**Six-axis laser welding robot**

**Who needs it**
- Shops that weld thin stainless and mould parts by YAG laser, and change parts too often for a fixed machine.
- They need a floor-standing robot arm with welding head, wire feeder and monitor. The operator teaches each seam on a magnified picture.

**Goals and targets**
- Payload: 20 kg at the tool flange, centre of gravity within 80 mm of its centre.
- Reach: wrist centre at least 1.35 m from the upright axis.
- Work: downward welds on a bench 800 mm high, 0.9 to 1.2 m from that axis.
- Turning: at least ±160° on the bare arm, at 140°/s or more.
- Mass: at most 450 kg, for the usual 500 kg hoist.
- Anchored floor area: within 450 x 750 mm.
- The head comes off for cleaning and goes back without new teaching.
- The robot stops if the head touches something.
- Position is kept while the cabinet is off.
- Routine upkeep is done without taking a link off.

**Environment**
- Indoors, with dust, spatter and splashes: IP54 at the joints.

**Must fit**
- Tool flange to ISO 9409-1-40-4-M6.
- Three-phase 200 V servo cabinet.
- Laser fibre: connector 20 mm across with M14 x 1 union, in a 34.5 mm conduit. No bend under 100 mm radius.
- Argon, and 1 mm filler wire.
- Monitor: 255 deep, 222 wide, 252 high with feet, 5.8 kg. Crosshair unit: 220 x 196 x 68 mm, 1.4 kg.

**Volume and cost**
- 60 a year, built to order.
- Factory cost at most €40,000, without laser source and cabinet.
- Processes and suppliers are open.

The designer's answer:

**What 20 kg asks of each axis**

The flange will stand 105 mm from the bend axis, so the payload's centre is at most 185 mm from it: 20 x 9.81 x 0.185 = 36 N m, or 39 with the wrist's own weight. Bend and roll must both hold that. Twist sees 20 x 9.81 x 0.08 = 16 N m.

Further back I have to estimate masses: wrist 5 kg, forearm 13, elbow 18, feeder equipment 9. With the payload that is 65 kg at the elbow. The upper arm's moment about the elbow is about 290 N m. The lower arm holds 65 x 9.81 x 0.6 = 383 N m, plus about 100 for itself.

**Where the elbow's drive sits**

A motor and reducer at the elbow are the obvious layout. They weigh 20 kg, and the shoulder would then hold everything: 480 + 290 + 120 = 890 N m. The reducer I want there is rated at 784.

So both big drives sit on the turret, face to face on the shoulder axis. One turns the lower arm. The other turns a 260 mm crank, and a 600 mm rod tips the upper arm by a tail of the same 260. The shoulder's drives now hold 480 and 290 N m, and one type serves both.

The price is travel. The parallelogram must not fold flat, so crank and lower arm stay between 32° and 145° apart. That gives the elbow at most 113° at any one place of the lower arm.

**Link lengths and height**

The links are 600 mm and 770 mm, the second with a 105 mm rise, on a shoulder 200 mm ahead of the upright axis. They stop 32° short of straight, so the reach is 200 + √(600² + 777² + 2 x 600 x 777 x cos 32°) = 1,524 mm.

A 310 mm pedestal puts the shoulder at 895 mm, near bench height. With the head upright, the wrist is 413 mm above the seam. From 0.9 to 1.2 m the elbow then moves by only 28°.

**Turret and harness**

A motor on the axis would block the cables. I take a hollow cycloidal reducer of 36.75 to 1 and set its motor 130 mm aside, with gears of 30 and 100 teeth: 122.5 to 1. At 3,500 rpm that allows 171°/s, and I rate it at 165. Stretched and loaded, the arm has about 125 kg m². The 1,720 N m peak brings it to speed in about 0.2 s.

The harness lies loose round the inside of the base and rises through a tube of 52 bore. A metre of free length takes up ±180°. The tube stands still, and left open at the top it would let dust and splashes into the base. So a hood is pressed into the turret above the tube's seal, and turns with it. Its neck, of 30 bore, is packed with soft putty that closes the gaps between the lines. A fixed stop could not allow a full turn, so a bush under the turret swings a dog against either side of a notch, a few degrees beyond the range.

**Rod and pivots**

At the shallowest angle the rod's force is 1,740 / (0.26 x sin 32°) = 12.6 kN. Its weakest section, across an eye, is about 1,000 mm² and sees 13 MPa on average. Each pivot has two taper roller bearings 25 x 47 x 15 and two flanged pins. The shims that set the preload lie under the pins' caps, so a pivot is set and opened from outside.

**A slim wrist**

Motors behind the elbow would balance the forearm, but their shafts would fill the roll reducer's 36 mm bore, which the cables need. So two 200 W motors lie across the forearm, 180 and 255 mm behind the wrist, each with a toothed belt.

For bend, a housed reducer of size 20 has a 93 mm flange and would leave 2.5 mm of cheek ahead of it. I build the bare component set into the cheek instead. It gives 44 N m. For twist, a mitre pair leads to a unit of 21 N m.

The roll reducer's own crossed roller bearing carries the forearm: about 260 N m standing, against 580. The elbow drive's 1,740 N m peak can overload it, so the controller needs an acceleration limit, to be worked out before release.

**The head**

The fibre's light is collimated at 75 mm and focused at 200 mm, 10 mm below the nozzle. A dichroic mirror turns the view of the seam to a camera. A collision sensor sits between flange and head. Pilots and diamond pins locate the neck at both ends, and the barrel stands on a collar whose flats lie between the head plates, so the focus should return after a refit.

The monitor stands on the turret, where it loads neither arm drive. The feeder rides on the elbow, to keep the wire's liner short.

**Processes at 60 a year**

A steel mould for one link at, say, €20,000 would add over €300 to each robot in the first year. Sand casting needs only patterns, so the links are sand cast, with draft and 3 mm left on machined faces.

- Turret, lower arm, crank, rod and wrist body are ductile iron; the base is cast iron.
- Elbow housing and forearm are aluminium A356. Iron would be 2.6 times as heavy where weight counts most.
- Brackets, stand and boxes are laser-cut sheet, bent where needed. The pedestal is square tube between two plates.
- Shafts, pins and the tool flange are turned, with ground seats. The head is mostly turned and milled aluminium, with a copper nozzle. The hoods over base tube and roll belt are aluminium too, the first turned and the second milled.

Motors, reducers, bearings, seals, belts, optics, feeder and monitor are bought.

**Cables outside the arm**

Conduit, gas and leads arch over the elbow to the head, where a knuckle leads the fibre in from above. The 100 V and 24 V inlets on the valve box take different plugs.

**Standing on the floor**

Both shoulder drives at peak put 3.5 kN m on the turret. The inertia force that goes with it, about 3.5 kN at 0.9 m height, nearly doubles that: say 7 kN m. The links' weight acts at the shoulder, right over the floor plate's front edge, so only some 400 N m from the rest holds the plate down. Each of the two rear anchors then takes (7,000 − 400) / (2 x 0.36) = 9.2 kN.

**Assembly and service**

Reducer, turret and base are joined first. The harness is drawn in from above, with its lower ends still bare, and all is set on the pedestal. Lower arm and crank are held between the cheeks while their drives slide in from outside. Then come rod, elbow, forearm with wrist, stand, feeder and head.

The grease rooms of turret, shoulder drives and wrist gears have a nipple and a vent each. The bend reducer has none, and is greased by drawing its cartridge out of the cheek. The wrist's belts lie under two covers, and the roll belt is tensioned from outside, with its lid off. There the motor's plate slides in a slot through the elbow's cover, which would let in dust and splashes. The plate stands 28 mm out, and up to 1.5 more as the belt is tightened, so the lid has a hood 30 mm deep that closes over plate and slot, on a gasket. The cell that keeps the encoders' counts has its own lid at the rear.

**Check against the brief**

- Payload: met at rest. Standing loads are 480 and 290 of 784 N m, 39 of 44 at roll and bend, 16 of 21 at twist, on estimated link masses. In motion, the roll bearing's load is open.
- Reach: met, 1,524 mm. Bench: met over the whole band, with the elbow between −1° and 27° of its −68° to 45°.
- Turning: met on the bare arm, ±180° at 165°/s.
- Mass: to be tested; the estimate is 400 kg.
- Floor area: met, 400 x 650 mm. The anchors' hold is to be tested in the customer's floor.
- Tool flange, cabinet supply, fibre connector, gas, wire and monitor: met, with four M6 on a 40 mm circle, 200 V motors, an M14 x 1 seat behind a 25 mm gland bore, an argon line of 6 mm to the valve and 4 mm beyond, a 1.2 mm wire tip and a 256 x 210 mm shelf for the monitor's feet, which stand 180 x 150 mm apart. The crosshair unit fits the 207 x 80 mm below the shelf.
- Head refit: to be tested. Stop on touch: to be tested with the cabinet, whose stop chain the sensor opens.
- Position kept: met while the cell lasts; its life is to be tested.
- Service without taking a link off: met for belt tension, the cell and the rooms with nipples. The bend reducer's grease needs its cartridge out, with the wrist propped. Replacing the roll belt does need the forearm and its reducer off. Question to the buyer before release: may that count as a repair, not routine upkeep? If not, the roll drive has to be laid out anew.
- IP54: to be tested at all joints. The slot in the elbow's cover and the base's cable tube lie under hoods.
- Fibre bend: to be tested over the working poses.
- Cost: not costed; quotes have to be summed against the €40,000 before release. Sand castings, laser-cut sheet and shared drives serve it.

Other trade-offs: the fitted conduit narrows turret, roll, bend and twist; how far is still to be worked out. The lower arm reaches its rear end only with the elbow folded as far as it goes. Twist turns a little with bend, which the controller takes out. The eye bolts go in only with the monitor stand off. The head has no water cooling. Whether it needs any is open: the buyer must name the laser's power, and the heating be worked out from it.

design.py (build123d, millimetres) builds the pieces and their assembly, and ends with product, the parts list, where each made piece names the folder of its shop programs. Its other words: bodies: what moves as one, the first standing still; joins: how the copies of a body hold; joints: a tree, each at 0 in the pose drawn; stops: copies that meet at the end of a range; loops: pins that close a linkage; couples: gears, screws, belts and cables; followers: pushed along until they touch; cables: drawn only; order: each copy with the way it comes from, and how far; show: about six seconds of the product at work; stands: false if it is held, hung or bolted down; mounted: what a wall, door or bench holds; pushed: stays until it is moved on; yearly: how many are made in a year; spec: the ratings, loads, sizes and flows of such a product; drives: what moves each axis; tools: tool points with their payload. Part 1 of 6:

FILE: design.py
"""Six-axis YAG laser welding robot: a parallelogram arm (axes S, L, U, R, B, T) on a pedestal, with head, wire feeder and monitor."""
import math
from bisect import bisect
from dataclasses import dataclass
from functools import cache
from itertools import accumulate

from build123d import *


# ---------------------------------------------------------------- Axes
PEDESTAL_H = 310
SHOULDER_X, SHOULDER_Z = 200, 585  # L and U axes, from the middle of the base face
LOWER_ARM, CRANK = 600, 260  # sides of the parallelogram
ELBOW_RISE, FOREARM, WRIST = 105, 770, 105
LEAN, DROOP = 18, 5  # lower arm behind upright, crank below level
STOCK = 3  # machining allowance on castings
DRAFT = 1.5
LEAD_IN = 0.5
PRESS_SMALL, PRESS, PRESS_LARGE = 0.01, 0.03, 0.05  # interference: of one ring of a ball bearing, of other seats under 60 across, and beyond
SLIDE = 0.01  # play of a bearing's other ring, and of keyed hubs
SLIP, SLIP_LARGE = 0.04, 0.1  # play of bolted spigots: of motors and wrist units, and of the large reducers
PITCH = {3: 0.5, 4: 0.7, 5: 0.8, 6: 1, 8: 1.25, 10: 1.5, 12: 1.75, 16: 2}
CLEAR = {3: 3.4, 4: 4.5, 5: 5.5, 6: 6.6, 8: 9, 10: 11, 12: 13.5, 16: 18}
KEY_PROUD, KEYWAY_DEPTH = {3: 1.2, 4: 1.5, 6: 2.5}, {3: 1.4, 4: 1.8, 6: 2.8}  # DIN 6885, by the key's width: over the shaft, and in the hub
WAYS = {"+X": Vector(1, 0, 0), "-X": Vector(-1, 0, 0), "+Y": Vector(0, 1, 0), "-Y": Vector(0, -1, 0), "+Z": Vector(0, 0, 1), "-Z": Vector(0, 0, -1)}
SIDES = (("+Y", 1), ("-Y", -1))  # far and near
UP = (Align.CENTER, Align.CENTER, Align.MIN)


# ---------------------------------------------------------------- Patterns and features
def polar(r, angle, at=(0, 0)):
    return at[0] + r * math.cos(math.radians(angle)), at[1] + r * math.sin(math.radians(angle))


def ring(pcd, count, start=0, at=(0, 0)):
    return tuple(polar(pcd / 2, start + 360 * k / count, at) for k in range(count))


def grid(us, vs):
    return tuple((u, v) for u in us for v in vs)


def moved(spots, to):
    return tuple((u + to[0], v + to[1]) for u, v in spots)


def square(side):
    return grid((-side / 2, side / 2), (-side / 2, side / 2))


def point(side, level, spot):
    """A spot on the face that looks toward side: (y, z) on an X face, (x, z) on a Y face, (x, y) on a Z face."""
    if isinstance(side, Plane):
        return side.from_local_coords((*spot, level))
    u, v = spot
    return Vector({"X": (level, u, v), "Y": (u, level, v), "Z": (u, v, level)}[side[1]])


def way(side):
    return side.z_dir if isinstance(side, Plane) else WAYS[side]


def half_section(*outline):
    """The face that is revolved about Z, from corners (diameter, z)."""
    corners = [p for p, q in zip(outline, outline[1:] + outline[:1]) if p != q]
    return Face(Wire.make_polygon([(d / 2, 0, z) for d, z in corners]))


def profile(side, level, corners):
    """A flat outline through corners (u, v) or (u, v, radius)."""
    face = Face(Wire.make_polygon([point(side, level, c[:2]) for c in corners]))
    for c in corners:
        if len(c) > 2:
            face = face.fillet_2d(c[2], [face.vertices().sort_by_distance(point(side, level, c[:2]))[0]])
    return face


def box_corners(u0, u1, v0, v1, r=0):
    return [(u, v, r) if r else (u, v) for u, v in ((u0, v0), (u1, v0), (u1, v1), (u0, v1))]


def prism(side, start, end, corners):
    return Solid.extrude(profile(side, start, corners), point(side, end, (0, 0)) - point(side, start, (0, 0)))


def barrel(side, spot, *outline):
    """A solid of revolution square to a face, through (diameter, level) from one end to the other."""
    solid = Solid.revolve(half_section((0, outline[0][1]), *outline, (0, outline[-1][1])), 360, Axis.Z)
    start = point(side, 0, spot)
    return Plane(start, z_dir=point(side, 1, spot) - start) * solid


def lean(length):
    return length * math.tan(math.radians(DRAFT))


@dataclass(frozen=True)
class Holes:
    """Like holes in one face. kind: plain (through), tap (blind), thread (through), dowel (reamed, blind), reamed (through), blind (to the drill's point), seat (bored to fit), room (flat-bottomed) or groove (inside a bore)."""
    side: object
    level: float
    spots: tuple
    d: float
    depth: float
    kind: str = "plain"
    head: tuple = (0, 0)  # counterbore: diameter, depth
    rise: float = 0  # metal cleared above the face
    fine: float = 0  # pitch, if not coarse

    @property
    def pitch(self):
        return self.fine or PITCH[self.d]

    @property
    def core(self):
        """Diameter and depth of the drill that goes before a tap or reamer."""
        if self.kind in ("dowel", "reamed"):
            return round(self.d - 0.2, 1), self.depth + 1
        return round(self.d - self.pitch + 0.001, 1), self.depth + (3 * self.pitch if self.kind == "tap" else 0)

    def places(self, lift=0):
        """Where screws sit: on the face or the counterbore's floor, or lift above it."""
        return [Plane(point(self.side, self.level, s) + way(self.side) * (lift - self.head[1]), z_dir=way(self.side)).location for s in self.spots]

    def threads(self):
        ends = [point(self.side, self.level, s) for s in self.spots] if self.kind in ("tap", "thread") else []
        return [{"male": False, "d": self.d, "pitch": self.pitch, "from": list(p), "to": list(p - way(self.side) * self.depth)} for p in ends]

    def solids(self):
        (wide, sunk), d, top = self.head, self.d, self.rise
        mouth = [(wide, top), (wide, -sunk), (d, -sunk)] if wide else [(d, top)]
        if self.kind == "seat":
            mouth = [(d + 2 * LEAD_IN, top), (d + 2 * LEAD_IN, 0), (d, -LEAD_IN)]
        end = [(d, 0.3 * d * (self.kind == "blind") - self.depth), (0, -self.depth)]
        if self.kind in ("tap", "dowel"):
            core, deep = self.core
            end = [(d, -self.depth), (core, -self.depth), (core, -deep), (0, -deep - core / 2 * math.tan(math.radians(20)))]
        hole = Solid.revolve(half_section((0, top), *mouth, *end), 360, Axis.Z)
        return [place * hole for place in self.places(sunk)]


@dataclass(frozen=True)
class Flat:
    """A milled face or pocket floor: all within the box (u0, u1, v0, v1), with corners of radius r, is cleared for rise above it."""
    side: object
    level: float
    box: tuple
    rise: float = STOCK
    r: float = 25

    def threads(self):
        return []

    def solids(self):
        return [Solid.extrude(profile(self.side, self.level, box_corners(*self.box, self.r)), way(self.side) * self.rise)]


@dataclass(frozen=True)
class Recess:
    """A milled pocket whose floor is at level, through corners (u, v, radius)."""
    side: object
    level: float
    corners: list
    rise: float

    def threads(self):
        return []

    def solids(self):
        return [Solid.extrude(profile(self.side, self.level, self.corners), way(self.side) * self.rise)]


def zero_mark(side, level, centre, r, angle, d=3):
    """A dimple in a rim of radius r. Each axis has one on either link: set in line, they give the motor's turn, and the absolute encoder gives the place within it.
    All are in line with the turret ahead, the lower arm upright, the forearm level, and the head hanging in front of the wrist."""
    spot = point(side, level, polar(r, angle, centre))
    return Holes(Plane(spot, z_dir=spot - point(side, level, centre)), 0, ((0, 0),), d, 0.7 * d, "blind", rise=1)


def keyway(shaft, key, start, end):
    """The way for a key in a hub, on +x."""
    return prism("+Z", start, end, box_corners(0, shaft / 2 + KEYWAY_DEPTH[key], -key / 2, key / 2))


def machine(features):
    """Cuts the named features, in their order, from the part that is being built."""
    for feature in features.values():
        add(feature.solids(), mode=Mode.SUBTRACT)


def threads(features):
    return [t for feature in features.values() for t in feature.threads()]


def folded(flat, t, bends, radius, k=0.38):
    """Sheet of thickness t from its flat. A bend (a, b) folds all that lies to the right of the line from a to b up by 90 degrees."""
    arc, base, parts = math.pi / 2 * (radius + k * t), flat, []
    for a, b in bends:
        a, along = Vector(*a), (Vector(*b) - Vector(*a))
        hinge = Plane(a, x_dir=along.normalized())
        zone = lambda near, far: hinge * Face(Wire.make_polygon([(-0.01, -near), (along.length + 0.01, -near), (along.length + 0.01, -far), (-0.01, -far)]))
        base = base - zone(-arc / 2, 1000)
        pivot = Axis(hinge.from_local_coords((0, arc / 2, radius + t)), -hinge.x_dir)
        flange = Solid.extrude((flat & zone(arc / 2, 1000)).faces()[0], (0, 0, t)).translate(hinge.y_dir * arc)
        root = hinge * Face(Wire.make_polygon([(0, arc / 2, 0), (along.length, arc / 2, 0), (along.length, arc / 2, t), (0, arc / 2, t)]))
        parts += [Solid.revolve(root, 90, pivot), flange.rotate(pivot, 90)]
    return Solid.extrude(base.faces()[0], (0, 0, t)).fuse(*parts).clean()


def bend_line(outside, t, radius, k=0.38):
    """Where the line of a bend lies in the flat, for a flange whose outer face is to stand at outside."""
    return outside - radius - t + math.pi / 4 * (radius + k * t)


def flange_at(outside, height, t, radius):
    """Where a point of that flange, height above the underside, lies in the flat."""
    return bend_line(outside, t, radius) + bend_line(height, t, radius)


def blank(corners, *openings):
    """A flat with openings: (d, spots) for round ones, or a list of corners."""
    holes = []
    for o in openings:
        holes += [Wire.make_circle(o[0] / 2, Plane((*s, 0))) for s in o[1]] if isinstance(o, tuple) else [profile("+Z", 0, o).outer_wire()]
    return Face(profile("+Z", 0, corners).outer_wire(), holes)


def spur_outline(module, teeth, backlash):
    """Involute teeth of 20 degrees, the first on +X."""
    pitch, involute = module * teeth / 2, lambda a: math.tan(a) - a
    base, tip, root = pitch * math.cos(math.radians(20)), pitch + module, pitch - 1.25 * module
    half = lambda r: math.degrees((math.pi * module / 2 - backlash) / (2 * pitch) + involute(math.radians(20)) - involute(math.acos(min(base / r, 1))))
    edges, step = [], 360 / teeth
    for k in range(teeth):
        at = lambda r, side, turn=0: polar(r, (k + turn) * step + side * half(r))
        edges += [Edge.make_three_point_arc(at(root, -1), at(pitch, -1), at(tip, -1)), Edge.make_line(at(tip, -1), at(tip, 1)),
                  Edge.make_three_point_arc(at(tip, 1), at(pitch, 1), at(root, 1)), Edge.make_line(at(root, 1), at(root, -1, 1))]
    return Face(Wire(edges))


def turned(outside, inside=()):
    """The half section of a turned piece, from its outside and its bore, each (diameter, z) with z rising."""
    return half_section(*outside, *(inside[::-1] or ((0, outside[-1][1]), (0, outside[0][1]))))


def fine_thread(male, d, pitch, start, end):
    return {"male": male, "d": d, "pitch": pitch, "from": [0, 0, start], "to": [0, 0, end]}


# ---------------------------------------------------------------- Lofted links
def section(x, y0, y1, z0, z1, n, mid, slope, side):
    """The outline across X at x: y0 to y1 wide at height mid, z0 to z1 high. n: 2 an ellipse, 3 full, 6 nearly square; (above, below) if they differ. Both halves lean in from mid by slope, the draft."""
    y, half, edges = (y0 + y1) / 2, (y1 - y0) / 2, []
    for high, power in zip((z1 - mid, z0 - mid), n if isinstance(n, tuple) else (n, n)):
        if abs(high) < 1e-6:
            edges.append(Edge.make_line((x, y1, mid), (x, y0, mid)))
            continue
        lean = min(slope * abs(high), 0.6 * half)
        turns = [k * math.pi / 400 for k in range(401)]
        rise = [abs(math.sin(t)) ** (2 / power) if 0 < k < 400 else 0 for k, t in enumerate(turns)]
        fine = [Vector(x, y + (half - lean * r) * math.copysign(abs(math.cos(t)) ** (2 / power), math.cos(t)), mid + high * r) for t, r in zip(turns, rise)]
        run = [0, *accumulate((b - a).length for a, b in zip(fine, fine[1:]))]
        spots = [(bisect(run, s := run[-1] * k / 12) - 1, s) for k in range(1, 12)]
        points = [fine[0], *(fine[i] + (fine[i + 1] - fine[i]) * ((s - run[i]) / (run[i + 1] - run[i])) for i, s in spots), fine[-1]]
        ways = [Vector(0, -lean, way * high).normalized() * (run[-1] / 12) for way in (1, -1)]
        edges.append(Edge.make_spline(points, ways, parameters=list(range(13)), scale=False))
    return Wire([edges[side < 0], Edge.make_line((x, y0, mid), (x, y1, mid))] if side else edges)


def rounded(s, depth, how):
    """Rows that close the end s over depth: a "dome", a barrel about "y" or "z" (which narrows at its tip, for draft), or "flat" with an edge of that radius."""
    x, y0, y1, z0, z1, n, mid = s
    y, out = (y0 + y1) / 2, []
    for f in (0.12, 0.2, 0.3, 0.4, 0.5, 0.6, 0.7, 0.8, 0.87, 0.93, 0.97, 0.99, 1):
        fy, fz = {"dome": (f, f), "y": (1, f), "z": (f, 1 - (1 - f) ** 4 * 1.3), "flat": (1, 1)}[how]
        edge = abs(depth) * (1 - f) * (how == "flat")
        out.append((x + depth * (1 - math.sqrt(1 - f * f)), y + (y0 - y) * fy + edge, y + (y1 - y) * fy - edge, mid + (z0 - mid) * fz + edge, mid + (z1 - mid) * fz - edge, n, mid))
    return out


def even(rows):
    """Rows at even steps, on curves that pass through the given ones and never overshoot them: a loft through uneven sections bulges."""
    flat = [(*r[:5], *(r[5] if isinstance(r[5], tuple) else (r[5], r[5])), r[6]) for r in rows]
    steps = [math.hypot(b[0] - a[0], max(abs(v - u) for u, v in zip(a[1:5], b[1:5]))) for a, b in zip(flat, flat[1:])]
    rates = [[(v - u) / h for u, v in zip(a, b)] for a, b, h in zip(flat, flat[1:], steps)]
    slopes = [rates[0], *([2 * p * q / (p + q) if p * q > 0 else 0 for p, q in zip(a, b)] for a, b in zip(rates, rates[1:])), rates[-1]]
    out, count = [], min(max(round(sum(steps) / 15), 20), 40)
    for i in range(count):
        s, k = i * sum(steps) / (count - 1), 0
        while k < len(steps) - 1 and s > steps[k]:
            s, k = s - steps[k], k + 1
        t, h = s / steps[k], steps[k]
        r = [(1 + 2 * t) * (1 - t) ** 2 * a + t * (1 - t) ** 2 * h * p + t * t * (3 - 2 * t) * b + t * t * (t - 1) * h * q for a, b, p, q in zip(flat[k], flat[k + 1], slopes[k], slopes[k + 1])]
        out.append((*r[:5], (r[5], r[6]), r[7]))
    return out


def laid(rows, wall, start, end, past):
    rows = [(*r[:5], r[5] if len(r) > 5 else 2.5, r[6] if len(r) > 6 else (r[3] + r[4]) / 2) for r in rows]
    if wall:
        slope = lambda k, i: (rows[min(k + 1, len(rows) - 1)][i] - rows[max(k - 1, 0)][i]) / (rows[min(k + 1, len(rows) - 1)][0] - rows[max(k - 1, 0)][0])
        rows = [(r[0], *(r[i] + wall * math.hypot(1, slope(k, i)) * (1 if i % 2 else -1) for i in range(1, 5)), *r[5:]) for k, r in enumerate(rows)]
    for way, how in ((1, start), (-1, end)):
        first, rest = (rows[0], rows[1:]) if way > 0 else (rows[-1], rows[-2::-1])
        first = (first[0] + way * (wall if how else -past * bool(wall)), *first[1:])
        rows = ((rounded(first, way * max(how[0] - wall, 1), how[1]) if how else [first]) + rest)[::way]
    return even(rows)


def body(rows, wall=0.0, start=None, end=None, side=0, past=1.0, draft=1.5, at=Plane.XY):
    """A smooth solid along X through rows (x, y0, y1, z0, z1, n, mid); n and mid may be left off; mid = z0 (a flat bottom) is for solid bodies with square or dome ends only.
    start, end: (depth, "dome", "y", "z" or "flat") closes that end inside the first or last x, round or with an edge radius, and the next row lies further in than depth; None cuts it square and leaves it open.
    With wall: the room inside, which runs past an open end. side: 1 or -1 gives only what lies above or below mid; a room then reaches 1 past it, so that a half shell is the one less the other. at: where X, Y and Z lie."""
    rows = [(*r[:6], r[6] - side * bool(wall)) for r in laid(rows, wall, start, end, past)]
    near = [(rows[max(k - 1, 0)], rows[min(k + 1, len(rows) - 1)]) for k in range(len(rows))]
    steep = [min(math.hypot(1, max(abs(b[1] - a[1]), abs(b[2] - a[2])) / (b[0] - a[0])), 4) for a, b in near]
    return Solid.make_loft([at * section(*r, math.tan(math.radians(draft)) * s, side) for r, s in zip(rows, steep)])


# ---------------------------------------------------------------- Bought units
HEADS = {3: (5.5, 2.5), 4: (7, 3), 5: (8.5, 4), 6: (10, 5), 8: (13, 6), 10: (16, 8), 12: (18, 10), 16: (24, 14)}  # ISO 4762: head, key
CLIP_W, CLIP_FOOT, BUFFER_D, BUFFER_H = 18, 4, 40, 25


@cache
def make_cap_screw(m, length, small_head=0):
    head, key = small_head or HEADS[m][0], HEADS[m][1]
    with BuildPart() as screw:
        revolve(turned([(0.85 * m, -length), (m, 0.075 * m - length), (m, 0), (head, 0), (head, 0.9 * m), (head - 0.2 * m, m)]), Axis.Z)
        with BuildSketch(Plane.XY.offset(m)):
            RegularPolygon(key / 2, 6, major_radius=False)
        extrude(amount=-0.55 * m, mode=Mode.SUBTRACT)
    return screw.part


@cache
def make_set_screw(m, length):
    with BuildPart() as screw:
        revolve(turned([(0.78 * m, -length), (m, 0.12 * m - length), (m, 0)]), Axis.Z)
        with BuildSketch():
            RegularPolygon(m / 4, 6, major_radius=False)
        extrude(amount=-0.4 * length, mode=Mode.SUBTRACT)
    return screw.part


def make_key_screw():
    """Set screw ISO 4028, M5 x 8, with a dog point."""
    with BuildPart() as screw:
        revolve(turned([(3.1, -8), (3.5, -7.8), (3.5, -5.5), (5, -5), (5, 0)]), Axis.Z)
        with BuildSketch():
            RegularPolygon(1.25, 6, major_radius=False)
        extrude(amount=-3, mode=Mode.SUBTRACT)
    return screw.part


@cache
def make_nut(d, across, height):
    with BuildPart() as nut:
        with BuildSketch():
            RegularPolygon(across / 2, 6, major_radius=False)
            Circle(d / 2, mode=Mode.SUBTRACT)
        extrude(amount=height)
    return nut.part


def make_clip(bundle, height):
    """Hinged clamp with a rubber lining, which its latch draws 0.5 tighter than the bundle; the screw lies under the bundle."""
    bore = bundle - 0.5
    with BuildPart() as clip:
        add([barrel("+X", (0, height), (bore + 6, -CLIP_W / 2), (bore + 6, CLIP_W / 2)), prism("+X", -CLIP_W / 2, CLIP_W / 2, box_corners(-11, 11, 0, height))])
        add([barrel("+X", (-bore / 2 - 3, height), (5, -CLIP_W / 2), (5, CLIP_W / 2)), prism("+X", -6, 6, box_corners(bore / 2 + 1, bore / 2 + 5.5, height - 5, height + 4, 1))])  # hinge and latch
        add([barrel("+X", (0, height), (bore, -CLIP_W / 2), (bore, CLIP_W / 2)), barrel("+Z", (0, 0), (CLEAR[5], 0), (CLEAR[5], CLIP_FOOT), (10, CLIP_FOOT), (10, 60))], mode=Mode.SUBTRACT)
        add(prism("+X", -CLIP_W / 2, CLIP_W / 2, box_corners(-bore / 2 - 2, bore / 2 + 3.5, height - 0.3, height + 0.3)), mode=Mode.SUBTRACT)  # joint of the lid
    return clip.part


def make_cable_tie(corners):
    """Drawn closed round an outline that runs anticlockwise; the head lies on its first side."""
    (u0, v0, *_), (u1, v1, *_) = corners[:2]
    with BuildPart() as tie:
        with BuildSketch():
            inside = profile("+Z", 0, corners)
            offset(inside, 1.3)
            add(inside, mode=Mode.SUBTRACT)
        extrude(amount=2.4, both=True)
        with Locations(Plane(((u0 + u1) / 2, (v0 + v1) / 2), x_dir=(u1 - u0, v1 - v0)).location * Pos(0, -3, 0)):
            Box(8, 5.2, 7.9)
    return tie.part


def make_arm_buffer():
    """Polyurethane buffer on a steel plate, with a stud M8."""
    with BuildPart() as buffer:
        revolve(turned([(8, -14), (8, 0), (BUFFER_D, 0), (BUFFER_D, BUFFER_H - 4), (BUFFER_D - 6, BUFFER_H)]), Axis.Z)
    return buffer.part


def buffer_hole(seat):
    return Holes(seat, 0, ((0, 0),), 8, 16, "tap")


@cache
def make_sleeve(bore, d, length):
    """Washers, spacers and dowels."""
    with BuildPart() as sleeve:
        revolve(turned([(d, 0), (d, length)], [(bore, 0), (bore, length)] if bore else ()), Axis.Z)
    return sleeve.part


@cache
def make_diamond_dowel(d, length, sunk, land=0.7):
    """Its shank is pressed in as far as sunk, where a groove lets the grinder run out. Its head is relieved along x, the line to the round dowel or the pilot, and bears on two lands."""
    with BuildPart() as pin:
        revolve(turned([(d - 0.6, 0), (d, 0.5), (d, sunk - 1), (d - 0.6, sunk - 1), (d - 0.6, sunk + 0.5), (d - SLIDE, sunk + 0.5), (d - SLIDE, length - 1), (d - 0.6, length)]), Axis.Z)
        add([prism("+Z", sunk, length, [(s * land / 2, -d / 2), (s * d, -d / 2), (s * d, d / 2), (s * land / 2, d / 2), (s * 0.35 * d, 0)]) for s in (1, -1)], mode=Mode.SUBTRACT)
    return pin.part


@cache
def make_bearing_ring(bore, d, width, outer):
    """One ring of a ball bearing; the outer one carries the shields and the balls, which run in the inner one's groove."""
    part = bore + 0.32 * (d - bore)
    groove = lambda play: [(part + play - deep, k * width) for deep, k in ((0, 0.35), (0.7, 0.45), (0.7, 0.55), (0, 0.65))]
    with BuildPart() as race:
        if outer:
            shield = d - 0.3 * (d - bore)
            revolve(turned([(d - 0.6, 0), (d, 0.3), (d, width - 0.3), (d - 0.6, width)], [(shield, 0), (shield, 0.4), (part + 0.1, 0.4), *groove(0.1), (part + 0.1, width - 0.4), (shield, width - 0.4), (shield, width)]), Axis.Z)
        else:
            revolve(turned([(part, 0), *groove(0), (part, width)], [(bore, 0), (bore, width)]), Axis.Z)
    return race.part


def make_taper_cup():
    """Taper roller bearing 32005, 25 x 47 x 15: its back is on z = 0."""
    with BuildPart() as cup:
        revolve(turned([(46, 0), (47, 0.5), (47, 11.5)], [(37.5, 0), (44.1, 11.5)]), Axis.Z)
    return cup.part


def make_taper_cone():
    with BuildPart() as cone:
        revolve(turned([(29.5, 0), (29.5, 2), (38.55, 2), (44.3, 12), (35, 13), (35, 15)], [(25, 0), (25, 15)]), Axis.Z)
    return cone.part


@cache
def make_lip_seal(shaft, d, width):
    """Rotary shaft seal, DIN 3760 A: the air side is on z = 0."""
    room = d - shaft
    outline = [(0.93, 0), (1, 0.1), (1, 0.9), (0.93, 1), (0.74, 1), (0.74, 0.28), (0.45, 0.28), (0.45, 0.95), (0.2, 0.95), (0, 0.76), (0, 0.66), (0.2, 0.28), (0.22, 0)]
    with BuildPart() as seal:
        revolve(half_section(*[(shaft + a * room, b * width) for a, b in outline]), Axis.Z)
    return seal.part


def make_snap_ring(bore, d, t):
    """For a bore, as it lies in its groove."""
    with BuildPart() as clip:
        revolve(turned([(d, 0), (d, t)], [(bore, 0), (bore, t)]), Axis.Z, 345)
    return clip.part


@dataclass(frozen=True)
class Servo:
    """An AC servo motor with brake and encoder: the flange face is on z = 0, the shaft points to -z."""
    side: float
    length: float
    spigot: float
    pcd: float
    screw: int
    shaft: float
    reach: float
    key: float

    @property
    def bolts(self):
        return ring(self.pcd, 4, 45)

    @property
    def bays(self):
        """Where the winding begins, and where brake and encoder do."""
        return 0.14 * self.length, 0.6 * self.length, 0.8 * self.length


ARM_SERVO = Servo(120, 130, 100, 140, 8, 19, 40, 6)
WRIST_SERVO = Servo(60, 97, 50, 70, 4, 11, 22, 4)  # B and T take it with the shaft cut from 30 to 22
SERVO_FLANGE, SERVO_PILOT, WRIST_PLUG_H = 12, 3, 6
ARM_SHAFT_HOLE = Holes("-Z", -ARM_SERVO.reach, ((0, 0),), 6, 16, "thread")
WRIST_SERVO_HOLES = Holes("-Z", 0, WRIST_SERVO.bolts, 4, 10, "thread")
POWER_SOCKET, ENCODER_SOCKET = Plane((-25, 58, 50), (1, 0, 0), (0, 1, 0)), Plane((-56, 0, 114), (0, 0, 1), (-1, 0, 0))


@cache
def make_servo_stator(m):
    winding, brake, encoder = m.bays
    half, groove = m.side / 2 - 0.017 * m.side, m.pcd / 2 / math.sqrt(2) - m.screw
    with BuildPart() as stator:
        add(prism("+Z", 0, SERVO_FLANGE, box_corners(-m.side / 2, m.side / 2, -m.side / 2, m.side / 2, m.side / 20)))
        add(barrel("+Z", (0, 0), (m.spigot - SLIP, -SERVO_PILOT), (m.spigot - SLIP, 0)))
        with BuildSketch(Plane.XY.offset(SERVO_FLANGE)):
            Rectangle(2 * half, 2 * groove)
            Rectangle(2 * groove, 2 * half)
        extrude(amount=m.length - SERVO_FLANGE)
        chamfer(stator.faces().sort_by(Axis.Z)[-1].edges(), m.side / 40)
        for z in (brake, encoder):  # joints of the brake and encoder covers
            add(prism("+Z", z, z + 1, box_corners(-m.side, m.side, -m.side, m.side)) - prism("+Z", z, z + 1, box_corners(1 - half, half - 1, 1 - half, half - 1)), mode=Mode.SUBTRACT)
        add(barrel("+Z", (0, 0), (m.shaft + 0.1, -SERVO_PILOT), (m.shaft + 0.1, winding), (m.side / 2, winding), (m.side / 2, brake), (0.75 * m.side, brake), (0.75 * m.side, m.length - 4)), mode=Mode.SUBTRACT)
        if m is ARM_SERVO:
            machine({"bolts": Holes("+Z", SERVO_FLANGE, m.bolts, CLEAR[m.screw], SERVO_FLANGE)})
            add([barrel(POWER_SOCKET, (0, 0), (32, -2), (32, 4), (24, 4), (24, 18)), barrel(ENCODER_SOCKET, (0, 0), (18, -2), (18, 5), (14, 5), (14, 16))])
        else:
            machine({"bolts": WRIST_SERVO_HOLES})
            add(prism("+Z", m.length - 3, m.length, box_corners(-9, 9, -4, 4)), mode=Mode.SUBTRACT)
    return stator.part


@cache
def make_servo_rotor(m, reach=0):
    (winding, brake, _), reach = m.bays, reach or m.reach
    with BuildPart() as rotor:
        revolve(turned([(m.shaft - 1, -reach), (m.shaft, 0.5 - reach), (m.shaft, winding + 0.5), (m.side / 2 - 1, winding + 0.5), (m.side / 2 - 1, brake - 0.5), (m.shaft, brake - 0.5), (m.shaft, m.length - 7)]), Axis.Z)
        add(prism("+Z", m.key / 2 - reach, -m.key - 2, box_corners(0, m.shaft / 2 + KEY_PROUD[m.key], -m.key / 2, m.key / 2)))
        if m is ARM_SERVO:
            machine({"draw bolt": ARM_SHAFT_HOLE})
    return rotor.part


@cache
def make_servo_brake(m):
    _, brake, encoder = m.bays
    d, disc = 0.75 * m.side, brake + 0.3 * (encoder - brake)
    with BuildPart() as coil:
        revolve(turned([(d, brake), (d, disc - 2), (d - 10, disc - 2), (d - 10, disc), (d, disc), (d, encoder)], [(m.shaft + 0.4, brake), (m.shaft + 0.4, encoder)]), Axis.Z)
    return coil.part


@cache
def make_servo_encoder(m):
    encoder, top = m.bays[2], m.length - 5
    with BuildPart() as head:
        revolve(turned([(0.5 * m.side, encoder), (0.5 * m.side, top - 4), (0.65 * m.side, top - 4), (0.65 * m.side, top)], [(m.shaft + 0.4, encoder), (m.shaft + 0.4, top)]), Axis.Z)
    return head.part


def make_power_plug():
    """Angled bayonet plug; it sits on its socket at z = 4, and its cable leaves toward -x."""
    with BuildPart() as plug:
        revolve(turned([(32, 4), (32, 18), (27, 20), (27, 42), (22, 45)]), Axis.Z)
        add(barrel("+X", (0, 31), (16, -36), (21, -24), (21, -6)))
        add(barrel("+Z", (0, 0), (24, 4), (24, 18)), mode=Mode.SUBTRACT)
    return plug.part


def make_encoder_plug():
    with BuildPart() as plug:
        revolve(turned([(19, 5), (19, 18), (16, 19), (16, 32), (10, 38)]), Axis.Z)
        add(barrel("+Z", (0, 0), (14, 5), (14, 16)), mode=Mode.SUBTRACT)
    return plug.part


def make_wrist_plug():
    with BuildPart() as plug:
        add(prism("+Z", -3, 0, box_corners(-9, 9, -4 - PRESS / 2, 4 + PRESS / 2)))
        add(prism("+Z", 0, WRIST_PLUG_H, box_corners(-12, 12, -8, 8, 2)))
    return plug.part


# Hollow cycloidal reducer of the S axis, frame 100C: the carrier's face is on z = 0
S_CARRIER_D, S_CARRIER_BOLTS = 199, ring(142, 9)
S_CASE_D, S_CASE_FLANGE, S_CASE_SPIGOT, S_CASE_TOP = 250, (40, 64), 210, 72
S_MOTOR_WAY, S_MODULE, S_WHEEL_TEETH, S_PINION_TEETH = 135, 2, 100, 30
S_CASE_BOLTS = ring(233, 12, S_MOTOR_WAY + 15)[1:-1]
S_CARRIER_HOLES = Holes("-Z", 0, S_CARRIER_BOLTS, 12, 24, "thread")
S_SHAFT_TOP, S_SHAFT_SPIGOT = 82, 72
S_SHAFT_HOLES = Holes("+Z", S_SHAFT_TOP, ring(86, 6), 6, 9, "thread")


def make_s_case():
    low, high = S_CASE_FLANGE
    with BuildPart() as case:
        revolve(turned([(214, 8), (214, low), (S_CASE_D, low), (S_CASE_D, high), (S_CASE_SPIGOT - SLIP_LARGE, high), (S_CASE_SPIGOT - SLIP_LARGE, S_CASE_TOP - 1), (S_CASE_SPIGOT - 2, S_CASE_TOP)],
                       [(S_CARRIER_D + 0.1, 8), (S_CARRIER_D + 0.1, 22), (180.1, 22), (180.1, 50), (190.1, 50), (190.1, S_CASE_TOP)]), Axis.Z)
        machine({"bolts": Holes("+Z", high, S_CASE_BOLTS, CLEAR[10], high - low)})
    return case.part


def make_s_carrier():
    with BuildPart() as carrier:
        revolve(turned([(S_CARRIER_D - 1, 0), (S_CARRIER_D - SLIP_LARGE, 0.5), (S_CARRIER_D - SLIP_LARGE, 7), (S_CARRIER_D, 7), (S_CARRIER_D, 21.95), (180, 21.95), (180, 50.05), (190, 50.05), (190, 62)], [(66, 0), (66, 40), (80.1, 40), (80.1, 52), (74.1, 52), (74.1, 62)]), Axis.Z)
        with Locations((0, 0, 62)):
            with PolarLocations(68, 3):  # spur gears on the three crankshafts
                Cylinder(25, 8, align=UP)
        machine({"bolts": S_CARRIER_HOLES})
    return carrier.part


def make_s_centre_shaft():
    with BuildPart() as shaft:
        revolve(turned([(80, 40.1), (80, 51.9), (74, 51.9), (74, 62.1), (85, 62.1), (85, 71), (100, 71), (100, S_SHAFT_TOP), (S_SHAFT_SPIGOT - SLIP_LARGE, S_SHAFT_TOP), (S_SHAFT_SPIGOT - SLIP_LARGE, S_SHAFT_TOP + 6)], [(64, 40.1), (64, S_SHAFT_TOP + 6)]), Axis.Z)
        machine({"screws": S_SHAFT_HOLES})
    return shaft.part


# Cycloidal reducer of the L and U axes, frame 80E: the carrier's face is on z = 0, the motor above
RV_OUT_D, RV_BODY_D, RV_FLANGE_D, RV_FLANGE, RV_TOP, RV_MOTOR_Z = 160, 190, 222, (36, 56), 62, 84
RV_GEAR_D, RV_GEAR_END = 30, 38  # the input gear is keyed on the motor's shaft and drawn against its end by a bolt
RV_CASE_BOLTS = ring(204, 12, 15)
RV_CARRIER_BOLTS = tuple(polar(65, a + s) for a in (60, 180, 300) for s in (-12, 12))
RV_CARRIER_HOLES = Holes("+Z", 52, RV_CARRIER_BOLTS, CLEAR[12], 52, head=(20, 12))


def make_arm_case():
    (low, high), spigot = RV_FLANGE, RV_BODY_D - SLIP_LARGE
    with BuildPart() as case:
        revolve(turned([(RV_BODY_D - 2, 8), (spigot, 9), (spigot, low), (RV_FLANGE_D, low), (RV_FLANGE_D, high), (spigot, high), (spigot, RV_TOP - 1), (RV_BODY_D - 2, RV_TOP)],
                       [(RV_OUT_D + 0.1, 8), (RV_OUT_D + 0.1, 20), (152.1, 20), (152.1, 38), (172, 38), (172, RV_TOP)]), Axis.Z)
        machine({"bolts": Holes("+Z", high, RV_CASE_BOLTS, CLEAR[8], high - low)})
    return case.part


def make_arm_carrier():
    with BuildPart() as carrier:
        revolve(turned([(RV_OUT_D - 1, 0), (RV_OUT_D - SLIP_LARGE, 0.5), (RV_OUT_D - SLIP_LARGE, 7), (RV_OUT_D, 7), (RV_OUT_D, 19.95), (152, 19.95), (152, 38.05), (168, 38.05), (168, 52)]), Axis.Z)
        add(barrel("+Z", (0, 0), (RV_GEAR_D + 2, RV_GEAR_END - 8), (RV_GEAR_D + 2, 52)), mode=Mode.SUBTRACT)
        machine({"bolts": RV_CARRIER_HOLES})
        for spot in ring(99, 3):  # spur gears on the three crankshafts
            add(barrel("+Z", spot, (24, 52), (24, 53), (68, 53), (68, 60), (16, 60), (16, 63)))
    return carrier.part


def make_arm_input_gear():
    m, floor = ARM_SERVO, RV_MOTOR_Z - ARM_SERVO.reach
    with BuildPart() as gear:
        revolve(turned([(RV_GEAR_D - 3, RV_GEAR_END), (RV_GEAR_D, RV_GEAR_END + 3), (RV_GEAR_D, 79), (RV_GEAR_D - 2, 80)], [(CLEAR[6], RV_GEAR_END), (CLEAR[6], floor), (m.shaft + SLIDE, floor), (m.shaft + SLIDE, 80)]), Axis.Z)
        add(keyway(m.shaft, m.key, floor, 80), mode=Mode.SUBTRACT)
    return gear.part


# Hollow strain wave unit of the R axis, size 32, whose crossed roller bearing takes 580 N m of tilt: its flange seats on z = 0, the output looks up
R_UNIT_D, R_UNIT_FLANGE, R_UNIT_BODY, R_UNIT_DEPTH, R_UNIT_OUT, R_UNIT_OUT_D = 147, 11, 115, 32.5, 25, 97
R_UNIT_IN, R_UNIT_IN_D, R_UNIT_SHAFT, R_UNIT_BORE = -39.5, 54, 44, 36
R_UNIT_BOLTS = ring(132, 12, 15)
R_OUTPUT_HOLES = Holes("+Z", R_UNIT_OUT, ring(72, 12), 5, 10, "thread")
R_INPUT_HOLES = Holes("-Z", R_UNIT_IN, ring(45, 6), 4, 6.5, "thread")


def make_r_unit_case():
    with BuildPart() as case:
        revolve(turned([(R_UNIT_BODY - 1.6, -R_UNIT_DEPTH), (R_UNIT_BODY - SLIP_LARGE, 0.8 - R_UNIT_DEPTH), (R_UNIT_BODY - SLIP_LARGE, 0), (R_UNIT_D, 0), (R_UNIT_D, R_UNIT_FLANGE), (R_UNIT_BODY, R_UNIT_FLANGE), (R_UNIT_BODY, R_UNIT_OUT - 3)],
                       [(R_UNIT_SHAFT + 0.1, -R_UNIT_DEPTH), (R_UNIT_SHAFT + 0.1, 2), (R_UNIT_OUT_D + 0.1, 2), (R_UNIT_OUT_D + 0.1, R_UNIT_OUT - 3)]), Axis.Z)
        machine({"bolts": Holes("+Z", R_UNIT_FLANGE, R_UNIT_BOLTS, CLEAR[5], R_UNIT_FLANGE)})
    return case.part


def make_r_unit_output():
    with BuildPart() as output:
        revolve(turned([(R_UNIT_OUT_D, 2.1), (R_UNIT_OUT_D, R_UNIT_OUT - 3), (R_UNIT_OUT_D - SLIP, R_UNIT_OUT - 3), (R_UNIT_OUT_D - SLIP, R_UNIT_OUT - 0.5), (R_UNIT_OUT_D - 1, R_UNIT_OUT)],
                       [(R_UNIT_SHAFT + 0.4, 2.1), (R_UNIT_SHAFT + 0.4, R_UNIT_OUT)]), Axis.Z)
        machine({"screws": R_OUTPUT_HOLES})
    return output.part


def make_r_unit_input():
    with BuildPart() as shaft:
        revolve(turned([(R_UNIT_IN_D - SLIP, R_UNIT_IN), (R_UNIT_IN_D - SLIP, -R_UNIT_DEPTH - 0.2), (R_UNIT_SHAFT, -R_UNIT_DEPTH - 0.2), (R_UNIT_SHAFT, R_UNIT_OUT - 1)], [(R_UNIT_BORE, R_UNIT_IN), (R_UNIT_BORE, R_UNIT_OUT - 1)]), Axis.Z)
        machine({"screws": R_INPUT_HOLES})
    return shaft.part


# Shafts of the wrist: their hubs slide on over keys, and set screws keep them in place
WRIST_SHAFT_D, WRIST_KEY, WRIST_KEY_L, SMALL_BEARING, TIP_BEARING = 10, 3, 10, (10, 19, 5), (8, 16, 5)
WRIST_DOWEL_D, WRIST_DOWEL_L = 3, 8
DOWEL_TIGHT, DOWEL_SLIDING = WRIST_DOWEL_D - 0.02, WRIST_DOWEL_D + 0.02
WAVE_HUB_D, WAVE_L, WAVE_PLUG_L = 20, 16, 8
WAVE_SCREW = Holes("+Y", WAVE_HUB_D / 2, ((0, -WAVE_L + 4),), 4, 5.5, "thread")


def make_wave_generator(d):
    """Its back is on z = 0, and its hub points into the cup."""
    with BuildPart() as plug:
        revolve(turned([(WAVE_HUB_D, -WAVE_L), (WAVE_HUB_D, -WAVE_PLUG_L), (d - 1, -WAVE_PLUG_L), (d, 0.5 - WAVE_PLUG_L), (d, 0)], [(WRIST_SHAFT_D, -WAVE_L), (WRIST_SHAFT_D, 0)]), Axis.Z)
        add(keyway(WRIST_SHAFT_D, WRIST_KEY, -WAVE_L, 0), mode=Mode.SUBTRACT)
        machine({"set screw": WAVE_SCREW})
    return plug.part


# Strain wave component set of the B axis, with the faces of a CSG-20-2A. It is built into the fork, which a housed unit of this size (flange 93) doesn't enter.
# The flexspline's boss is on z = 0, the input above
SPLINE_D, SPLINE_Z, SPLINE_BOLTS, SPLINE_DOWELS = 70, (21.5, 29), ring(62, 16), ring(62, 2, 11.25)
CUP_D, BOSS_D, BOSS_BORE, BOSS_T, BOSS_BOLTS, BOSS_DOWELS = 51.6, 32, 16, 3, ring(24, 8, 22.5), ring(27, 4)
B_WAVE_D, B_WAVE_Z = CUP_D - 2.4, SPLINE_Z[1] - 1


def make_circular_spline():
    low, high = SPLINE_Z
    with BuildPart() as spline:
        revolve(turned([(SPLINE_D - 1, low), (SPLINE_D - SLIDE, low + 0.5), (SPLINE_D - SLIDE, high)], [(CUP_D + 0.4, low), (CUP_D + 0.4, high)]), Axis.Z)
        machine({"bolts": Holes("+Z", high, SPLINE_BOLTS, CLEAR[3], high - low), "dowels": Holes("+Z", high, SPLINE_DOWELS, DOWEL_SLIDING, high - low)})
    return spline.part


def make_flexspline():
    rim = SPLINE_Z[1] - 0.5
    with BuildPart() as cup:
        revolve(turned([(BOSS_D, 0), (BOSS_D, BOSS_T - 1), (CUP_D, BOSS_T - 1), (CUP_D, rim)], [(BOSS_BORE, 0), (BOSS_BORE, BOSS_T), (B_WAVE_D + 0.4, BOSS_T), (B_WAVE_D + 0.4, rim)]), Axis.Z)
        machine({"bolts": Holes("+Z", BOSS_T, BOSS_BOLTS, CLEAR[5], BOSS_T), "dowels": Holes("+Z", BOSS_T, BOSS_DOWELS, DOWEL_SLIDING, BOSS_T)})
    return cup.part


# Strain wave unit of the T axis, with the faces of a CSG-17-2UH, the largest that the nose takes: the output face is on z = 0, and the input side is open
T_RING_D, T_BODY_D, T_FLANGE_D, T_FLANGE, T_PILOT_D, T_UNIT_L, T_CENTRE_D = 38, 63, 79, (29, 37), 48, 39, 10
T_CUP_D, T_CUP_Z, T_CASE_BOLTS = 44, (11, 14, 36.5), ring(71, 8, 22.5)
T_WAVE_D, T_WAVE_Z = T_CUP_D - 2.4, T_FLANGE[1] - 1
T_OUTPUT_HOLES = Holes("-Z", 0, ring(27, 6, -15), 5, 10, "thread")


def make_t_unit_case():
    (low, high), body_d, pilot = T_FLANGE, T_BODY_D - SLIP, T_PILOT_D - SLIP
    with BuildPart() as case:
        revolve(turned([(T_BODY_D - 1, 1), (body_d, 1.5), (body_d, low), (T_FLANGE_D, low), (T_FLANGE_D, high), (pilot, high), (pilot, T_UNIT_L - 0.5), (T_PILOT_D - 1, T_UNIT_L)],
                       [(T_RING_D + 0.1, 1), (T_RING_D + 0.1, T_CUP_Z[0] - 0.1), (T_CUP_D + 0.4, T_CUP_Z[0] - 0.1), (T_CUP_D + 0.4, T_UNIT_L)]), Axis.Z)
        machine({"bolts": Holes("+Z", high, T_CASE_BOLTS, CLEAR[4], high - low)})
    return case.part


def make_t_unit_output():
    """Output ring with the flexspline's cup."""
    under, floor, rim = T_CUP_Z
    with BuildPart() as output:
        revolve(turned([(T_RING_D - 1, 0), (T_RING_D, 0.5), (T_RING_D, under), (T_CUP_D, under), (T_CUP_D, rim)], [(0, 0), (0, floor), (T_WAVE_D + 0.4, floor), (T_WAVE_D + 0.4, rim)]), Axis.Z)
        machine({"screws": T_OUTPUT_HOLES, "pilot": Holes("-Z", 0, ((0, 0),), T_CENTRE_D, 4, "seat")})
    return output.part


def make_wrist_key():
    """DIN 6885 A, as it lies in its shaft."""
    with BuildPart() as key:
        with BuildSketch(Plane.YZ.offset(WRIST_SHAFT_D / 2 + KEY_PROUD[WRIST_KEY])):
            SlotOverall(WRIST_KEY_L, WRIST_KEY, rotation=90)
        extrude(amount=-WRIST_KEY)
    return key.part


# Belts HTD 3M, 9 wide. Keys carry the torque, and set screws keep the hubs in place.
# Only the motors' pulleys have both flanges: a belt is hung on that one, and slides onto the other from its open side
BELT_PITCH, BELT_W, MOTOR_TEETH, DRIVEN_TEETH, R_TEETH = 3, 9, 30, 40, 60
PULLEY_HUB, PULLEY_FACE, PULLEY_RIM, PULLEY_HUB_D = 6, 10.3, 1.2, 22
DRIVEN_L, BELT_LINE = PULLEY_FACE + 2 * PULLEY_RIM, PULLEY_HUB + PULLEY_RIM + PULLEY_FACE / 2
MOTOR_PULLEY_SCREW = Holes("+Y", PULLEY_HUB_D / 2, ((0, PULLEY_HUB / 2),), 4, 6, "thread")
PULLEY_SCREW = Holes("+Y", 11, ((0, DRIVEN_L / 2),), 4, 6.5, "thread", rise=8)
R_PULLEY_HOLES = Holes("-Z", -PULLEY_FACE, R_INPUT_HOLES.spots, CLEAR[4], PULLEY_FACE)


def pitch_r(teeth):
    return teeth * BELT_PITCH / 2 / math.pi


def pulley_teeth(teeth, z):
    with BuildSketch(Plane.XY.offset(z)) as rim:
        Circle(pitch_r(teeth) - 0.38)
        with PolarLocations(pitch_r(teeth) - 0.38, teeth):
            Rectangle(2.56, 1.9, mode=Mode.SUBTRACT)
    return rim.sketch


def make_motor_pulley():
    with BuildPart() as pulley:
        Cylinder(PULLEY_HUB_D / 2, PULLEY_HUB, align=UP)
        with Locations((0, 0, PULLEY_HUB), (0, 0, PULLEY_HUB + PULLEY_RIM + PULLEY_FACE)):
            Cylinder(16, PULLEY_RIM, align=UP)
        extrude(pulley_teeth(MOTOR_TEETH, PULLEY_HUB + PULLEY_RIM), PULLEY_FACE)
        Hole(WRIST_SERVO.shaft / 2)
        add(keyway(WRIST_SERVO.shaft, WRIST_SERVO.key, 0, PULLEY_HUB + DRIVEN_L), mode=Mode.SUBTRACT)
        machine({"set screw": MOTOR_PULLEY_SCREW})
    return pulley.part


def make_pulley():
    with BuildPart() as pulley:
        Cylinder(21, PULLEY_RIM, align=UP)
        extrude(pulley_teeth(DRIVEN_TEETH, PULLEY_RIM), DRIVEN_L - PULLEY_RIM)
        Hole(WRIST_SHAFT_D / 2)
        add(keyway(WRIST_SHAFT_D, WRIST_KEY, 0, DRIVEN_L), mode=Mode.SUBTRACT)
        machine({"set screw": PULLEY_SCREW})
    return pulley.part


def make_r_pulley():
    """Its flange is the pilot on the reducer's input, whose end is on z = 0."""
    with BuildPart() as pulley:
        revolve(turned([(61, 0), (61, 3)], [(R_UNIT_IN_D, 0), (R_UNIT_IN_D, 2.5), (R_UNIT_IN_D + 1, 3)]), Axis.Z)
        extrude(pulley_teeth(R_TEETH, -PULLEY_FACE), PULLEY_FACE)
        Hole(R_UNIT_BORE / 2)
        machine({"screws": R_PULLEY_HOLES})
    return pulley.part


def belt_slope(span, teeth):
    return math.asin((pitch_r(teeth) - pitch_r(MOTOR_TEETH)) / span)


def belt_teeth(span, teeth):
    slope = belt_slope(span, teeth)
    return round(2 * span * math.cos(slope) / BELT_PITCH + (teeth + MOTOR_TEETH) / 2 + (teeth - MOTOR_TEETH) * slope / math.pi)


def make_belt(span, teeth):
    """Round the motor's pulley at the origin and a larger one at x = span; the teeth are drawn on the free runs."""
    small, large, slope = pitch_r(MOTOR_TEETH), pitch_r(teeth), math.degrees(belt_slope(span, teeth))
    with BuildPart() as belt:
        with BuildSketch():
            for out, mode in ((0.8, Mode.ADD), (-0.38, Mode.SUBTRACT)):
                near, far = ([polar(r + out, a, (x, 0)) for a in (90 + slope, middle, -90 - slope)] for r, x, middle in ((small, 0, 180), (large, span, 0)))
                with BuildLine():
                    ThreePointArc(*near)
                    ThreePointArc(*far)
                    Line(near[0], far[0])
                    Line(near[2], far[2])
                make_face(mode=mode)
            with Locations(*(Rot(0, 0, s * slope) * Pos(span * math.cos(math.radians(slope)) / 2, s * (small - 0.9)) for s in (1, -1))):
                with GridLocations(BELT_PITCH, 0, int(span / BELT_PITCH) - 7, 1):
                    Rectangle(1.6, 1.2)
        extrude(amount=BELT_W / 2, both=True)
    return belt.part


MITRE_MODULE, MITRE_TEETH, MITRE_BACK, MITRE_KEY_Z = 1.25, 20, 30, 22
MITRE_SCREW = Holes("+Y", 10, ((0, MITRE_KEY_Z),), 4, 5.5, "thread")


def make_mitre_gear():
    """The cones meet in the origin; a gap lies on +x."""
    m, cone = MITRE_MODULE, MITRE_MODULE * MITRE_TEETH / math.sqrt(2)
    heel = lambda height, across=0: Vector((cone + height) / math.sqrt(2), across, (cone - height) / math.sqrt(2))
    corner = lambda height, scale: (2 * scale * heel(height).X, scale * heel(height).Z)
    gap = [(-1.25 * m, 0.42 * m), (-0.5 * m, 0.66 * m), (0, 0.85 * m), (1.2 * m, 1.42 * m)]
    gap = [heel(h, w) for h, w in gap] + [heel(h, -w) for h, w in gap[::-1]]
    cutter = Solid.make_loft([Wire.make_polygon([p * scale for p in gap]) for scale in (0.6, 1.05)], ruled=True)
    with BuildPart() as gear:
        revolve(turned([corner(m, 0.68), corner(m, 1), corner(-2.8 * m, 1), (20, 15), (20, MITRE_BACK - 2), (14, MITRE_BACK - 2), (14, MITRE_BACK)],
                       [corner(-1.6 * m, 0.68), (WRIST_SHAFT_D, corner(-1.6 * m, 0.68)[1]), (WRIST_SHAFT_D, MITRE_BACK)]), Axis.Z)
        with PolarLocations(0, MITRE_TEETH):
            add(cutter, mode=Mode.SUBTRACT)
        add(keyway(WRIST_SHAFT_D, WRIST_KEY, 0, MITRE_BACK), mode=Mode.SUBTRACT)
        machine({"set screw": MITRE_SCREW})
    return gear.part


# ---------------------------------------------------------------- Pedestal
PEDESTAL_PLATE, COLUMN, COLUMN_WALL, COLUMN_R = 20, 350, 9, 22
FLOOR_X, FLOOR_Y, ANCHORS = 400, 650, grid((-160, 160), (-285, 285))
FLOOR_HOLES = {"anchors": Holes("+Z", PEDESTAL_PLATE, ANCHORS, 22, PEDESTAL_PLATE)}
BASE_SIDE, BASE_BOLTS = 375, square(320)
BASE_DOWELS, DOWEL_SUNK, DIAMOND_COLLAR = ((174, 120), (-120, -174)), 13.5, 3  # a round pin, and a diamond pin whose collar lies under the base
TOP_PLATE_T = PEDESTAL_PLATE - 2  # faced after welding
COLUMN_H = PEDESTAL_H - PEDESTAL_PLATE - TOP_PLATE_T

TOP_PLATE_CUTS = {
    "seat": Flat("+Z", TOP_PLATE_T, (-240, 240, -200, 200), rise=PEDESTAL_PLATE - TOP_PLATE_T),
    "base bolts": Holes("+Z", TOP_PLATE_T, BASE_BOLTS, 16, TOP_PLATE_T, "thread"),
    "dowels": Holes("+Z", TOP_PLATE_T, BASE_DOWELS, 7.98, TOP_PLATE_T, "reamed"),
    "pin collar": Holes("+Z", TOP_PLATE_T, BASE_DOWELS[1:], 13, DIAMOND_COLLAR, "room"),
}


def floor_plate_flat():
    return blank(box_corners(-FLOOR_X / 2, FLOOR_X / 2, -FLOOR_Y / 2, FLOOR_Y / 2, 15), (240, ((0, 0),)))


def make_floor_plate():
    with BuildPart() as plate:
        extrude(floor_plate_flat(), PEDESTAL_PLATE, dir=(0, 0, 1))
        machine(FLOOR_HOLES)
    return plate.part


def make_column():
    with BuildPart() as column:
        with BuildSketch():
            RectangleRounded(COLUMN, COLUMN, COLUMN_R)
            RectangleRounded(COLUMN - 2 * COLUMN_WALL, COLUMN - 2 * COLUMN_WALL, COLUMN_R - COLUMN_WALL, mode=Mode.SUBTRACT)
        extrude(amount=COLUMN_H)
    return column.part


def top_plate_flat():
    return blank(box_corners(-BASE_SIDE / 2, BASE_SIDE / 2, -BASE_SIDE / 2, BASE_SIDE / 2, 15))


def make_top_plate():
    with BuildPart() as plate:
        extrude(top_plate_flat(), PEDESTAL_PLATE, dir=(0, 0, 1))
        machine(TOP_PLATE_CUTS)
    return plate.part


def make_diamond_pin():
    """Its head is relieved along x, the line to the round pin."""
    with BuildPart() as pin:
        seat, top = DOWEL_SUNK - DIAMOND_COLLAR, DOWEL_SUNK - 0.2
        revolve(turned([(7, 0), (8, 0.5), (8, seat), (12, seat), (12, top), (8, top), (8, 28), (6, 30)]), Axis.Z)
        add([prism("+Z", top, 30, [(s * 0.9, -4.2), (s * 5, -4.2), (s * 5, 4.2), (s * 0.9, 4.2), (s * 3.3, 0)]) for s in (1, -1)], mode=Mode.SUBTRACT)
    return pin.part


def make_anchor_bolt():
    """A sleeve anchor M16 without the length that is in the floor"""
    with BuildPart() as bolt:
        revolve(turned([(21, -PEDESTAL_PLATE), (21, 0), (40, 0), (40, 3)]), Axis.Z)
        with BuildSketch(Plane.XY.offset(3)):
            RegularPolygon(12, 6, major_radius=False)
        extrude(amount=10)
    return bolt.part


# ---------------------------------------------------------------- Base
BASE_FOOT, BASE_H, BASE_D, BASE_WALL = 22, 158, 384, 9
BASE_DECK, S_SEAT = 84, 96  # underside of the deck, and the seat of the reducer's carrier
DUCT_X, DUCT_W, DUCT_Z = -255, 270, (24, 140)  # connector housing
WINDOW_W, WINDOW_Z = 224, (42, 122)
S_TUBE_D = 60
PLATE_SCREWS = grid((-123, 123), (50, 114))
# Stop of the S axis: a bush under the turret swings a dog against either flank of a notch in the rim, about 4 degrees past the working range
DOG_PIVOT, DOG_Z, DOG_T, DOG_R, DOG_L, DOG_TAPER, DOG_SWING = (-235, 0), DUCT_Z[1] - 2, 15, 16, 107, 5, 25
STOP_BUSH, STOP_BUSH_D, STOP_BUSH_L = (156, 0), 30, 18
S_MARK = -76
# The eleven lines are clamped under the deck and over the tube. Between, they lie loose in a greased sleeve that runs round the base on the pedestal's top,
# and curls in to the axis: a metre of free length takes up the 180 degrees of S
TRUNK_D, TRUNK_RISE, TRUNK_Z = 27, 24, 24
COIL_R, COIL_START, COIL_SWEEP, COIL_CURL, COIL_Z = 145, -135, 260, 63, 15
TRUNK_POST = polar(COIL_R, COIL_START)


def dog_flank(x, angle):
    """Half the width, x ahead of the pivot, of a wedge that touches the dog's hub and opens by that angle."""
    return DOG_R / math.cos(math.radians(angle)) + x * math.tan(math.radians(angle))


BASE_CUTS = {
    "base face": Flat("-Z", 0, (-320, 230, -200, 200), rise=STOCK + 3),
    "bolt face": Holes("-Z", BASE_DECK - 8, ((0, 0),), 176, 0, "room", rise=STOCK),
    "rim": Holes("+Z", BASE_H, ((0, 0),), 396, 0, "room", rise=STOCK),
    "boss": Holes("+Z", S_SEAT + 4, ((0, 0),), 240, 0, "room", rise=STOCK),
    "carrier seat": Holes("+Z", S_SEAT + 4, ((0, 0),), S_CARRIER_D, 4, "seat"),
    "tube seat": Holes("+Z", S_SEAT, ((0, 0),), S_TUBE_D, 20, "seat"),
    "carrier bolts": Holes("+Z", S_SEAT, S_CARRIER_BOLTS, CLEAR[12], 20),
    "foot bolts": Holes("+Z", BASE_FOOT - 2, BASE_BOLTS, CLEAR[16], BASE_FOOT - 2, head=(34, 0), rise=4),
    "dowels": Holes("+Z", BASE_FOOT, BASE_DOWELS, 8.02, BASE_FOOT + STOCK, "reamed"),
    "plate face": Flat("-X", DUCT_X, (-195, 195, -10, 154), rise=STOCK + 3),
    "plate screws": Holes("-X", DUCT_X, PLATE_SCREWS, 5, 10, "tap"),
    "dog seat": Holes("+Z", DOG_Z, (DOG_PIVOT,), 2 * DOG_R + 6, 0, "room", rise=STOCK),
    "dog notch": Recess("+Z", DOG_Z, [(DOG_PIVOT[0] + x, s * dog_flank(x, DOG_SWING - DOG_TAPER), 6.5) for x, s in ((0, -1), (75, -1), (75, 1), (0, 1))], BASE_H + STOCK - DOG_Z),
    "dog pivot": Holes("+Z", DOG_Z, (DOG_PIVOT,), 12, DOG_Z - WINDOW_Z[1], "thread"),
    "clamp screw": Holes("-Z", TRUNK_Z + TRUNK_RISE, (TRUNK_POST,), 5, 10, "tap"),
    "zero mark": zero_mark("+Z", BASE_H - 8, (0, 0), BASE_D / 2 - lean(BASE_H - 10), S_MARK),
}
